**Hand-over: fan motor bracket for a cold-room cooler builder**

The customer builds unit coolers for walk-in cold rooms. They need a wire spider bracket to hold the motor in the middle of each round fan opening, for new coolers and as a spare: 60,000 a year.

**Fixed by their cooler**
- Panel: steel, 1.5 to 2.5 mm, with a drawn venturi and a 314 mm opening, spanning 420 mm at most between folds. Four 8.7 mm holes on a 250 mm square.
- The fitter offers the bracket up from behind but can only tighten from the front: 5/16-18 UNC nuts with lock washers, 8 N m.
- Motor: 2.1 kg, shaft horizontal, centre of mass 40 mm behind its mounting face. Body 120 mm across, with a 50 mm bearing boss on the face.
- Motor studs: No. 10-32, four on a 50.8 mm square, with flange nuts 12.7 mm across. Some motors have three, equally spaced on the same circle. The four-stud motor must turn in 45° steps to suit its cable.
- Mounting face 37.5 mm behind the panel's inner face, shaft central, both within 1 mm.
- Blade: 305 mm, 0.2 kg. It sweeps back to 40 mm behind the panel, but only 15 mm inside a 200 mm circle. Keep 10 mm clear of it, for ice.

**Duty**
- 1,550 to 1,625 rpm, with 1 g of ice on one blade tip. No resonance within 20% of that range.
- A hand pushes the blade on with up to 50 N.
- Ten years in frost and condensate, down to -25 °C.

**Limits**
- 250 g at most; spares go by parcel in a 300 x 300 x 100 mm carton.
- We are a wire and press shop. Our bender works in one plane only, and we have nobody to chase threads after finishing.

# The design

## What the bracket has to resist

The motor weighs 21 N and hangs 40 mm behind its mounting face, which is 37.5 mm behind the panel. The moment at the panel is 21 × 77.5 = 1,630 N mm. That is small. Vibration and ten years of it are the harder part.

One gram of ice at about 150 mm radius gives 0.001 × 0.15 × 170² = 4.3 N at 1,625 rpm, turning with the blade. The push on the blade is 50 N along the shaft, once or twice in a life.

The motor can move on its arms in two ways that matter: sideways (sway) and along the shaft (bounce). Keeping 20% clear of the running range means that each resonance lies above 1,950 rpm or below 1,240 rpm. Ice drives the sway directly; it hardly drives the bounce.

## Where to put the two resonances

Wire stiffness goes with diameter to the fourth power, so a resonance governed by the wire goes with its square. The hub and panel also give a little, so the real change is smaller than this rule says. For 4.8 mm wire on the shape below, I estimate sway at 1,970 rpm and bounce at 1,180 rpm on a 1.5 mm panel. Both are still to be tested. I use no rubber: it stiffens in the cold and would move these figures.

| Choice | Option | Result |
|---|---|---|
| Resonances | Both above running speed | Wire of at least 6.2 mm; bracket about 280 g, over the limit |
| | Both below | Wire of 3.8 mm or less; every start drives the motor through its sway |
| | **Sway above, bounce below** | 4.8 mm wire fits the gap |
| Arm path | Straight out from the hub | Wire's front is 30 mm behind the panel; the blade reaches back 40 mm and hits it |
| | **Back behind the blade, then forward** | 15 mm clear |
| Panel end | Thread rolled on the wire | Needs wire of about 6.95 mm; the arms alone weigh about 245 g |
| | Eye and loose bolt | The bolt turns, and nobody can hold its head |
| | **Separate stud welded to the wire** | Thread and wire are sized independently |
| Hub | Flat 3 mm plate | Adds about 45 g, which leaves only 4 g of the mass limit |
| | **1.5 mm sheet with a rim bead** | About 46 g |

The gap is narrow. The sway has only 20 rpm in hand, which leaves thinner wire no room. Wire of 5.5 mm could raise the bounce by up to 31%, to about 1,550 rpm, which is the running speed.

With sway at 1,970 rpm, the ice force is magnified by about 1/(1 − 0.825²) = 3.1, to 13.5 N. I carry that figure into the loads.

## Getting the wire round motor and blade

Each arm lies in one plane, as the bender requires. From the hub it goes:

- straight out from R32 to R61.5, passing 3 mm in front of the 120 mm motor body (2.6 mm after welding);
- back through a knee of 18 mm centreline radius and 56°;
- down a short slope into one bow of 52 mm radius;
- forward in a 16.5 mm upright at R177, which puts the studs on the 250 mm square.

The knee's inside radius is 15.6 mm, or 3.25 wire diameters. That is gentle for the bender and for fatigue.

For the push on the blade, each arm takes 12.5 N. The reach from stud to outer weld is 131.5 mm. Even if one end took the whole moment, the stress would be 12.5 × 131.5 / 10.9 = 151 MPa, against 355 MPa yield.

## A hub that takes two motors

The four-stud square lies on a 71.8 mm circle. Two such squares, 45° apart, give the cable steps. The three-stud motor needs openings at 180° and ±60°. At ±60° they would overlap the square's openings at ±67.5°: the centres are 4.7 mm apart and the holes are 5.3 mm wide. I merge each pair into an 11 mm slot. That makes seven holes and two slots.

The motor bears on the flat back of the sheet, so everything embossed stands forward. The bead's crest is at R45.5, and the sheet stays flat to R42.3. A 12.7 mm flange nut reaches R42.25, so it just seats when its stud is central in the hole. The 60 mm bore clears the bearing boss by 5 mm all round and does not locate the motor.

## Joining foot to hub

A round wire on a flat sheet makes a long, vague contact. I emboss a short rib at R35 across each arm's line, exactly as high as the bead. The foot then touches at two crossings, 10.5 mm apart, and each gathers the welding current.

The two ribs beside the slots stand 3° off their arms' lines, away from the slots. Centred on the line, such a rib would start 5.2 mm from the centre of a three-stud motor's nut, whose flange needs 6.35 mm; 3° off, it starts at 7.0 mm. The wire crosses these two near their rounded ends, about 0.07 mm lower, which the welding takes up. Ribs set further in would clear the nuts too, but they need a narrower bore, which stiffens the hub and raises the bounce.

Each foot's two welds take bending as a pair of forces: under the push, at most 12.5 × 131.5 / 10.5 = 157 N at the inner weld and 12.5 N more at the outer.

The feet sink 0.4 mm in welding. The uprights are long enough to allow for it, so 37.9 mm from motor face to flange seat becomes 37.5 mm.

## Joining stud to wire

A 17.5 mm flange stops against the back of the panel and sets the depth. On its back is a 5 mm weld boss, close to the wire's 4.8 mm, so that both sides heat alike. The butt weld takes up 2 mm of wire, which swells into a collar 7.8 mm across and 1.2 mm long.

The thread leaves room for plating. The 6.95 mm blank sets the pitch diameter, and 12 µm of zinc adds four times its thickness: 7.00 mm, under the basic 7.02 mm. The flanks need no chasing.

## Pieces, materials and processes

| Piece | A year | Material | Process | What it asks of the shape |
|---|---|---|---|---|
| Ring | 60,000 | Mild steel S235, 1.5 mm | Blanked, bead and ribs formed, then trimmed, pierced and tumbled | One thickness; shallow, sloping embosses; holes in the flat, pierced last so that they stay round |
| Arm | 240,000 | Cold-drawn 1018 steel wire, 4.8 mm, rated as structural steel S355 | CNC wire forming | Tangent arcs and straights in one plane; end legs long enough to clamp |
| Stud | 240,000 | Cold-heading steel C10C | Headed in two blows, thread rolled | Flange 2.5 blank diameters across; rounded edges; no undercut |

These volumes pay for press dies and heading tools. The whole weldment is zinc plated, 12 µm, after welding, so the welds are covered too. The bead's hollow is open at the rim and the ribs' hollows at the back, so the bath drains. There are no bought parts; the nuts and washers are the customer's.

## Order of assembly

1. Butt weld a stud to each arm.
2. Lay the ring in the fixture, bead up, held by its bore and one hole.
3. Lower the four legs, with studs in bushes and flanges on level stops.
4. Weld the feet in opposite pairs, to balance distortion.
5. Gauge the stud pattern and the depth.
6. Plate, gauge the threads and pack.

## Check against the brief

| Target | Verdict |
|---|---|
| Panel holes, nuts from the front | Met: 250 mm square; full thread runs from 1.9 to 12.3 mm, and the thickest panel, washer and nut take about 11.5 mm |
| 8 N m on the nuts | To be tested: the clamp is about 5,000 N, and flange friction of 0.15 × 5,000 × 6 = 4.5 N m only roughly balances the thread's share of the torque |
| Depth and centring within 1 mm | Depth to be tested: nominally right, but it depends on the fixture and gauge. Centring missed at worst: on a 1.5 mm panel the stud's thin neck lies in the hole, so play can take about 0.8 mm there and 0.2 mm at the motor, which leaves the fixture nothing. Before release the stud needs a headed shoulder that fills more of the hole |
| Motor patterns, 45° steps, boss and body | Patterns, steps, boss and body met; nuts beside the ribs met: on three-stud motors the rib starts 7.0 mm from the nut's centre, play takes 0.6 mm at most, and the flange needs 6.35 mm of the 6.4 mm left. Nuts at the bead missed when the studs sit off centre: a flange nut clears it by less than 0.1 mm, and play in the hole takes 0.23 mm, so the bead and rim must move out by at least 0.2 mm |
| 10 mm to the blade | Met: 15 mm |
| Resonances 20% clear | To be tested on 1.5 mm panels: estimated 21% above and 24% below. On a very stiff panel the bounce may come to 19% below, a slight miss: 1,550 × 0.81 = 1,256 rpm, against 1,240. Before release the arm's bow must be reshaped to lower the bounce while the sway stays above 1,950 rpm on 1.5 mm panels; if no shape does both, the customer must be asked whether 19% will do |
| Weight and ice for ten years | To be tested: estimated 23 MPa steady and ±13 MPa in the arms; the stress range in the foot and butt welds, where fatigue would start, must still be worked out |
| 50 N push | Arms met; ring to be tested, with an estimated local peak just under 200 MPa at a slot's edge, against 235 MPa yield |
| Frost and condensate for ten years, -25 °C | To be tested, welds in the cold included: 12 µm of zinc lasts only if it loses no more than 1.2 µm a year, and damp air of class C3 can take 2 µm. The customer must be asked for the class; at C3 the weldment needs a sealer or paint, kept off the threads |
| 250 g | Met: 201 g |
| Carton 300 x 300 x 100 mm | Met: 268 x 268 x 88 mm |
| One-plane bending | Met |
| No thread chasing | To be tested with a gauge: the flanks have room at 12 µm, but thicker zinc, or crests rolled to the full 7.94 mm, would use it up. The model draws them at 7.94 mm; they must be held to 7.91 mm before plating |

The model doesn't yet have the changes due before release: its arm bow, bead, stud neck and thread crests are still as described above.

The weak spots follow from the tuning. On panels much thinner than 1.5 mm the sway falls towards the running speed and the feet can crack, so such panels must be stiffened first. A 50 Hz motor, or one under about 1.5 kg, brings the bounce close to running speed. A speed sweep on the real panel comes before release. Fitters should hold the motor when a blade is tight. The stud has only 12.6 mm of thread, run-out and point included, which leaves little for anything beyond the one nut.

design.py (build123d, millimetres) builds the pieces and their assembly, and ends with product, the parts list, where each made piece names the folder of its shop programs. Its other words: bodies: what moves as one, the first standing still; joins: how the copies of a body hold; order: each copy with the way it comes from, and how far; stands: false if it is held, hung or bolted down; mounted: what a wall, door or bench holds; set: formed after fitting; part_of: the larger machine; carries: the load of its use; yearly: how many are made in a year; spec: the ratings, loads, sizes and flows of such a product.

FILE: design.py
"""Wire spider mount for the fan motor of a unit cooler: a pressed ring, four wire arms, four flanged studs."""
from math import acos, cos, degrees, hypot, pi, radians, sin, sqrt, tan

from build123d import *


# Weldment
STAND_OFF = 37.5  # from the ring's motor face to the flange seats, as welded
SET_DOWN = 0.4  # a foot sinks so far into rib and bead: the uprights allow for it, and it is drawn touching
UPSET_L = 2  # wire that the butt weld takes up
FLASH_L = 1.2  # the collar that this wire swells into, under the flange
FLASH_R = 0.5

# Ring
SHEET = 1.5
RING_D = 94
BORE_D = 60
HOLE_CIRCLE = 71.8  # four No. 10-32 motor studs on a 2 inch square
HOLE_D = 5.3
HOLE_ANGLES = (22.5, 112.5, 157.5, 180, 202.5, 247.5, 337.5)
SLOT_ANGLES = (63, -63)  # each slot completes one of the two stud squares
SLOT_L = 11
EMBOSS_H = 1.5  # rim bead and weld ribs stand equally high, so that an arm's foot lies on both
BEAD_AT = 45.5  # radius of the crest; on either stud square, a No. 10-32 flange nut (12.7 across) seats inside it
BEAD_R = 1.5  # hollow back of the bead
BEAD_ROOT_R = 1.2
SKIRT_ANGLE = 25  # the bead falls to the rim at this slope
SKIRT_L = 6  # before trimming
RIB_AT = 35
RIB_ANGLES = (42, 135, 225, 318)  # beside the slots, 3 degrees off the arm: clear of a three-stud motor's flange nuts
RIB_L = 2  # straight length of the crest, short to leave room for a nut in the slot
RIB_R = 1.2  # hollow back of a rib
RIB_ROOT_R = 1.2

# Arm
ARM_COUNT = 4
FIRST_ARM = 45
WIRE_D = 4.8  # keeps the motor's sway above its running speed, and its bounce along the shaft below
FOOT_AT = 32  # radius of the inner end
FOOT_Z = 41.4
KNEE_R = 18
KNEE_ANGLE = 56
BOW_R = 52
STUD_AT = 177  # the studs stand on a 250 square
END_CHAMFER = 0.3  # deburrs the free end and starts the butt weld at the other

# Stud
THREAD_D = 7.94  # 5/16-18 UNC, for the fan panel's nuts
PITCH = 25.4 / 18
SHANK_D = 6.95  # the blank that the thread is rolled on: class 2A, with room for the zinc
STUD_L = 14
NECK_L = PITCH  # plain shank, which lies in the panel and the nut's lock washer
NECK_R = 0.6
RUN_OUT_L = 0.5  # from the neck to the thread's full height
POINT_D = 4.5
POINT_L = 1.7
FLANGE_D = 17.5
FLANGE_T = 2
FLANGE_R = 0.7
BOSS_D = 5  # weld boss on the flange's back: near the wire's section, so that both heat alike
BOSS_L = 1
BOSS_ANGLE = 30

# What follows from the sizes
SLOT_AT = sqrt(HOLE_CIRCLE ** 2 - (SLOT_L - HOLE_D) ** 2) / 2  # both ends of a slot lie on the hole circle
BOW_Z = WIRE_D / 2 + BOW_R
BOW_ANGLE = KNEE_ANGLE + 90
SLOPE_L = (FOOT_Z - WIRE_D / 2 - (KNEE_R + BOW_R) * (1 - cos(radians(KNEE_ANGLE)))) / sin(radians(KNEE_ANGLE))
FOOT_L = STUD_AT - BOW_R - (KNEE_R + BOW_R) * sin(radians(KNEE_ANGLE)) - SLOPE_L * cos(radians(KNEE_ANGLE)) - FOOT_AT
RING_Z = FOOT_Z - WIRE_D / 2 - EMBOSS_H - SHEET
STUD_Z = RING_Z + STAND_OFF + SET_DOWN - FLANGE_T
ARM_TOP = STUD_Z - BOSS_L
UPRIGHT_L = ARM_TOP - BOW_Z
FLASH_D = WIRE_D * sqrt(1 + UPSET_L / FLASH_L)  # the collar holds the upset wire
BOSS_ROOT_D = BOSS_D + 2 * BOSS_L * tan(radians(BOSS_ANGLE))


def flank(crest_r, root_r):
    """Steepest angle and width of an emboss's flank, whose crest and root radii run into each other."""
    angle = acos(1 - EMBOSS_H / (crest_r + root_r))
    return degrees(angle), (crest_r + root_r) * sin(angle)


def ring_contour(level):
    """Section line of the ring from its axis over the bead: the underside at level 0, the top at level SHEET."""
    crest_r, root_r = BEAD_R + level, BEAD_ROOT_R + SHEET - level
    angle, width = flank(crest_r, root_r)
    with BuildLine() as contour:
        band = Line((0, level), (BEAD_AT - width, level))
        root = JernArc(band @ 1, band % 1, root_r, angle)
        crest = JernArc(root @ 1, root % 1, crest_r, -angle - SKIRT_ANGLE)
        PolarLine(crest @ 1, SKIRT_L, -SKIRT_ANGLE)
    return contour.wire()


def weld_ribs(level):
    """The four weld ribs: their hollows at level 0, their outsides at level SHEET."""
    crest_r, root_r = RIB_R + level, RIB_ROOT_R + SHEET - level
    angle, width = flank(crest_r, root_r)
    with BuildPart() as rib:
        with BuildSketch(Plane.XZ.offset(-RIB_L / 2)) as section:
            with BuildLine():
                crest = JernArc((0, EMBOSS_H), (1, 0), crest_r, -angle)
                JernArc(crest @ 1, crest % 1, root_r, angle)
                Polyline((width, 0), (0, 0), (0, EMBOSS_H))
            make_face()
        extrude(amount=RIB_L)
        revolve(section.sketch, Axis((0, RIB_L / 2, 0), (0, 0, 1)), 180)
        add(rib.part, rotation=(0, 0, 180))
    with BuildPart() as ribs:
        for angle in RIB_ANGLES:
            with Locations((0, 0, level)), PolarLocations(RIB_AT, 1, angle):
                add(rib.part)
    return ribs.part


def make_ring():
    under, top = ring_contour(0), ring_contour(SHEET)
    outer_ribs, hollows = weld_ribs(SHEET), weld_ribs(0)
    with BuildPart() as ring:
        with BuildSketch(Plane.XZ):
            with BuildLine():
                add([under, top])
                Line(under @ 0, top @ 0)
                Line(under @ 1, top @ 1)
            make_face()
            Rectangle(RING_D, RING_D, mode=Mode.INTERSECT)
        revolve(axis=Axis.Z)
        add(outer_ribs)
        add(hollows, mode=Mode.SUBTRACT)
        with BuildSketch():
            Circle(BORE_D / 2)
            for angle in HOLE_ANGLES:
                with PolarLocations(HOLE_CIRCLE / 2, 1, angle):
                    Circle(HOLE_D / 2)
            for angle in SLOT_ANGLES:
                with PolarLocations(SLOT_AT, 1, angle):
                    SlotOverall(SLOT_L, HOLE_D, rotation=90)
        extrude(amount=SHEET, mode=Mode.SUBTRACT)
    return ring.part


def bent_wire(upright_l):
    """An arm without its weld collar, with an upright of that length."""
    with BuildPart() as wire:
        with BuildLine() as path:
            foot = Line((FOOT_AT, FOOT_Z), (FOOT_AT + FOOT_L, FOOT_Z))
            knee = JernArc(foot @ 1, foot % 1, KNEE_R, -KNEE_ANGLE)
            slope = PolarLine(knee @ 1, SLOPE_L, -KNEE_ANGLE)
            bow = JernArc(slope @ 1, slope % 1, BOW_R, BOW_ANGLE)
            PolarLine(bow @ 1, upright_l, 90)
        with BuildSketch(Plane((FOOT_AT, 0, FOOT_Z), z_dir=(1, 0, 0))):
            Circle(WIRE_D / 2)
        sweep(path=Plane.XZ * path.wire())
        chamfer(wire.faces().filter_by(GeomType.PLANE).edges(), END_CHAMFER)
    return wire.part


def make_arm():
    with BuildPart() as arm:
        with Locations((STUD_AT, 0, ARM_TOP - FLASH_L / 2)):
            Cylinder(FLASH_D / 2, FLASH_L)
        fillet(arm.edges().filter_by(GeomType.CIRCLE), FLASH_R)
        add(bent_wire(UPRIGHT_L))
    return arm.part


def make_stud():
    tip = FLANGE_T + STUD_L
    with BuildPart() as stud:
        with BuildSketch(Plane.XZ) as section:
            with BuildLine():
                Polyline((0, -BOSS_L), (BOSS_D / 2, -BOSS_L), (BOSS_ROOT_D / 2, 0),
                         (FLANGE_D / 2, 0), (FLANGE_D / 2, FLANGE_T), (SHANK_D / 2, FLANGE_T),
                         (SHANK_D / 2, FLANGE_T + NECK_L), (THREAD_D / 2, FLANGE_T + NECK_L + RUN_OUT_L),
                         (THREAD_D / 2, tip - POINT_L), (POINT_D / 2, tip), (0, tip), close=True)
            make_face()
            fillet(section.vertices().group_by(Axis.X)[-1], FLANGE_R)
            fillet(section.vertices().sort_by_distance((SHANK_D / 2, FLANGE_T))[0], NECK_R)
        revolve(axis=Axis.Z)
    return stud.part


if __name__ == "__main__":
    ring, arm, stud = make_ring(), make_arm(), make_stud()
    spokes = [Rot(0, 0, FIRST_ARM + i * 360 / ARM_COUNT) for i in range(ARM_COUNT)]
    assembly = Compound(children=[
        Location((0, 0, RING_Z)) * ring,  # Ring-1
        *[spoke * arm for spoke in spokes],  # Arm
        *[spoke * Location((STUD_AT, 0, STUD_Z)) * stud for spoke in spokes],  # Stud
    ])

MOTOR_N = 21  # a 2.1 kg motor, hung with its shaft horizontal
MOTOR_CENTRE = 40  # its centre of mass lies this far behind the ring
MOTOR_RPM = 1625  # at most, on 60 Hz
PANEL_T = 1.5  # the mount needs a steel fan panel at least this thick, with a drawn venturi
PANEL_SPAN = 420  # at most, each way between the panel's folded edges
SWAY_RPM = 1970  # the motor's sway resonance on these arms and that panel
DAMPING = 0.02  # of critical
SPEED_RATIO = MOTOR_RPM / SWAY_RPM
SWAY_GAIN = 1 / hypot(1 - SPEED_RATIO ** 2, 2 * DAMPING * SPEED_RATIO)
ICE = 1e-3 * 0.15  # kg m of unbalance: one gram at the tip of a 12 inch blade
UNBALANCE_N = round(SWAY_GAIN * ICE * (MOTOR_RPM * pi / 30) ** 2, 1)  # turns with the blade, magnified by the sway
THRUST_N = 8  # of the fan blade
FITTING_N = 50  # a hand pushes the blade onto the shaft
NUMBERS = range(1, ARM_COUNT + 1)

product = {
    "name": "Wire spider fan motor mount",
    "yearly": 60000,
    "part_of": f"unit cooler with a steel venturi fan panel, {PANEL_T} mm or thicker, spanning {PANEL_SPAN} mm at most",
    "pieces": {
        "Ring": {"folder": "ring", "material": "mild steel S235", "finish": "zinc steel"},
        "Arm": {"folder": "arm", "material": "structural steel S355", "finish": "zinc steel", "set": True},
        "Stud": {"folder": "stud", "material": "cold-heading steel C10C", "finish": "zinc steel"},
    },
    "bodies": {"mount": ["Ring-1"]},
    "joins": [
        *[[f"Stud-{n}", f"Arm-{n}", "weld"] for n in NUMBERS],  # resistance butt weld
        # Two projection welds an arm, in a fixture that holds the ring by its bore and the studs in bushes on level stops
        *[[f"Arm-{n}", "Ring-1", "weld"] for n in NUMBERS],
    ],
    "order": [
        *[{"group": f"leg {n}", "steps": [{"put": [f"Arm-{n}"]}, {"put": [f"Stud-{n}"], "from": [0, 0, 1], "travel": 20}]}
          for n in NUMBERS],
        {"put": ["Ring-1"]},
        *[{"put": [f"@leg {n}"], "from": [0, 0, 1], "travel": 50} for n in (1, 3, 2, 4)],  # in opposite pairs
    ],
    "stands": False,  # nutted to the fan panel in use, with the ring upright
    "mounted": [f"Stud-{n}" for n in NUMBERS],
    "carries": [{"on": ["Ring-1"], "newtons": MOTOR_N, "way": [0, -1, 0]}],
    "spec": {
        "loads": [{"on": "Ring-1", "newtons": MOTOR_N, "way": [0, -1, 0], "at": [0, 0, RING_Z - MOTOR_CENTRE]},
                  {"on": "Ring-1", "newtons": UNBALANCE_N, "way": [0, -1, 0], "at": [0, 0, RING_Z + STAND_OFF]},
                  *[{"on": "Ring-1", "newtons": n, "way": [0, 0, -1], "at": [0, 0, RING_Z]} for n in (THRUST_N, FITTING_N)]],
        "mates": [["Ring-1", f"PCD {HOLE_CIRCLE}"], *[[f"Stud-{n}", "5/16-18"] for n in NUMBERS]],
    },
}
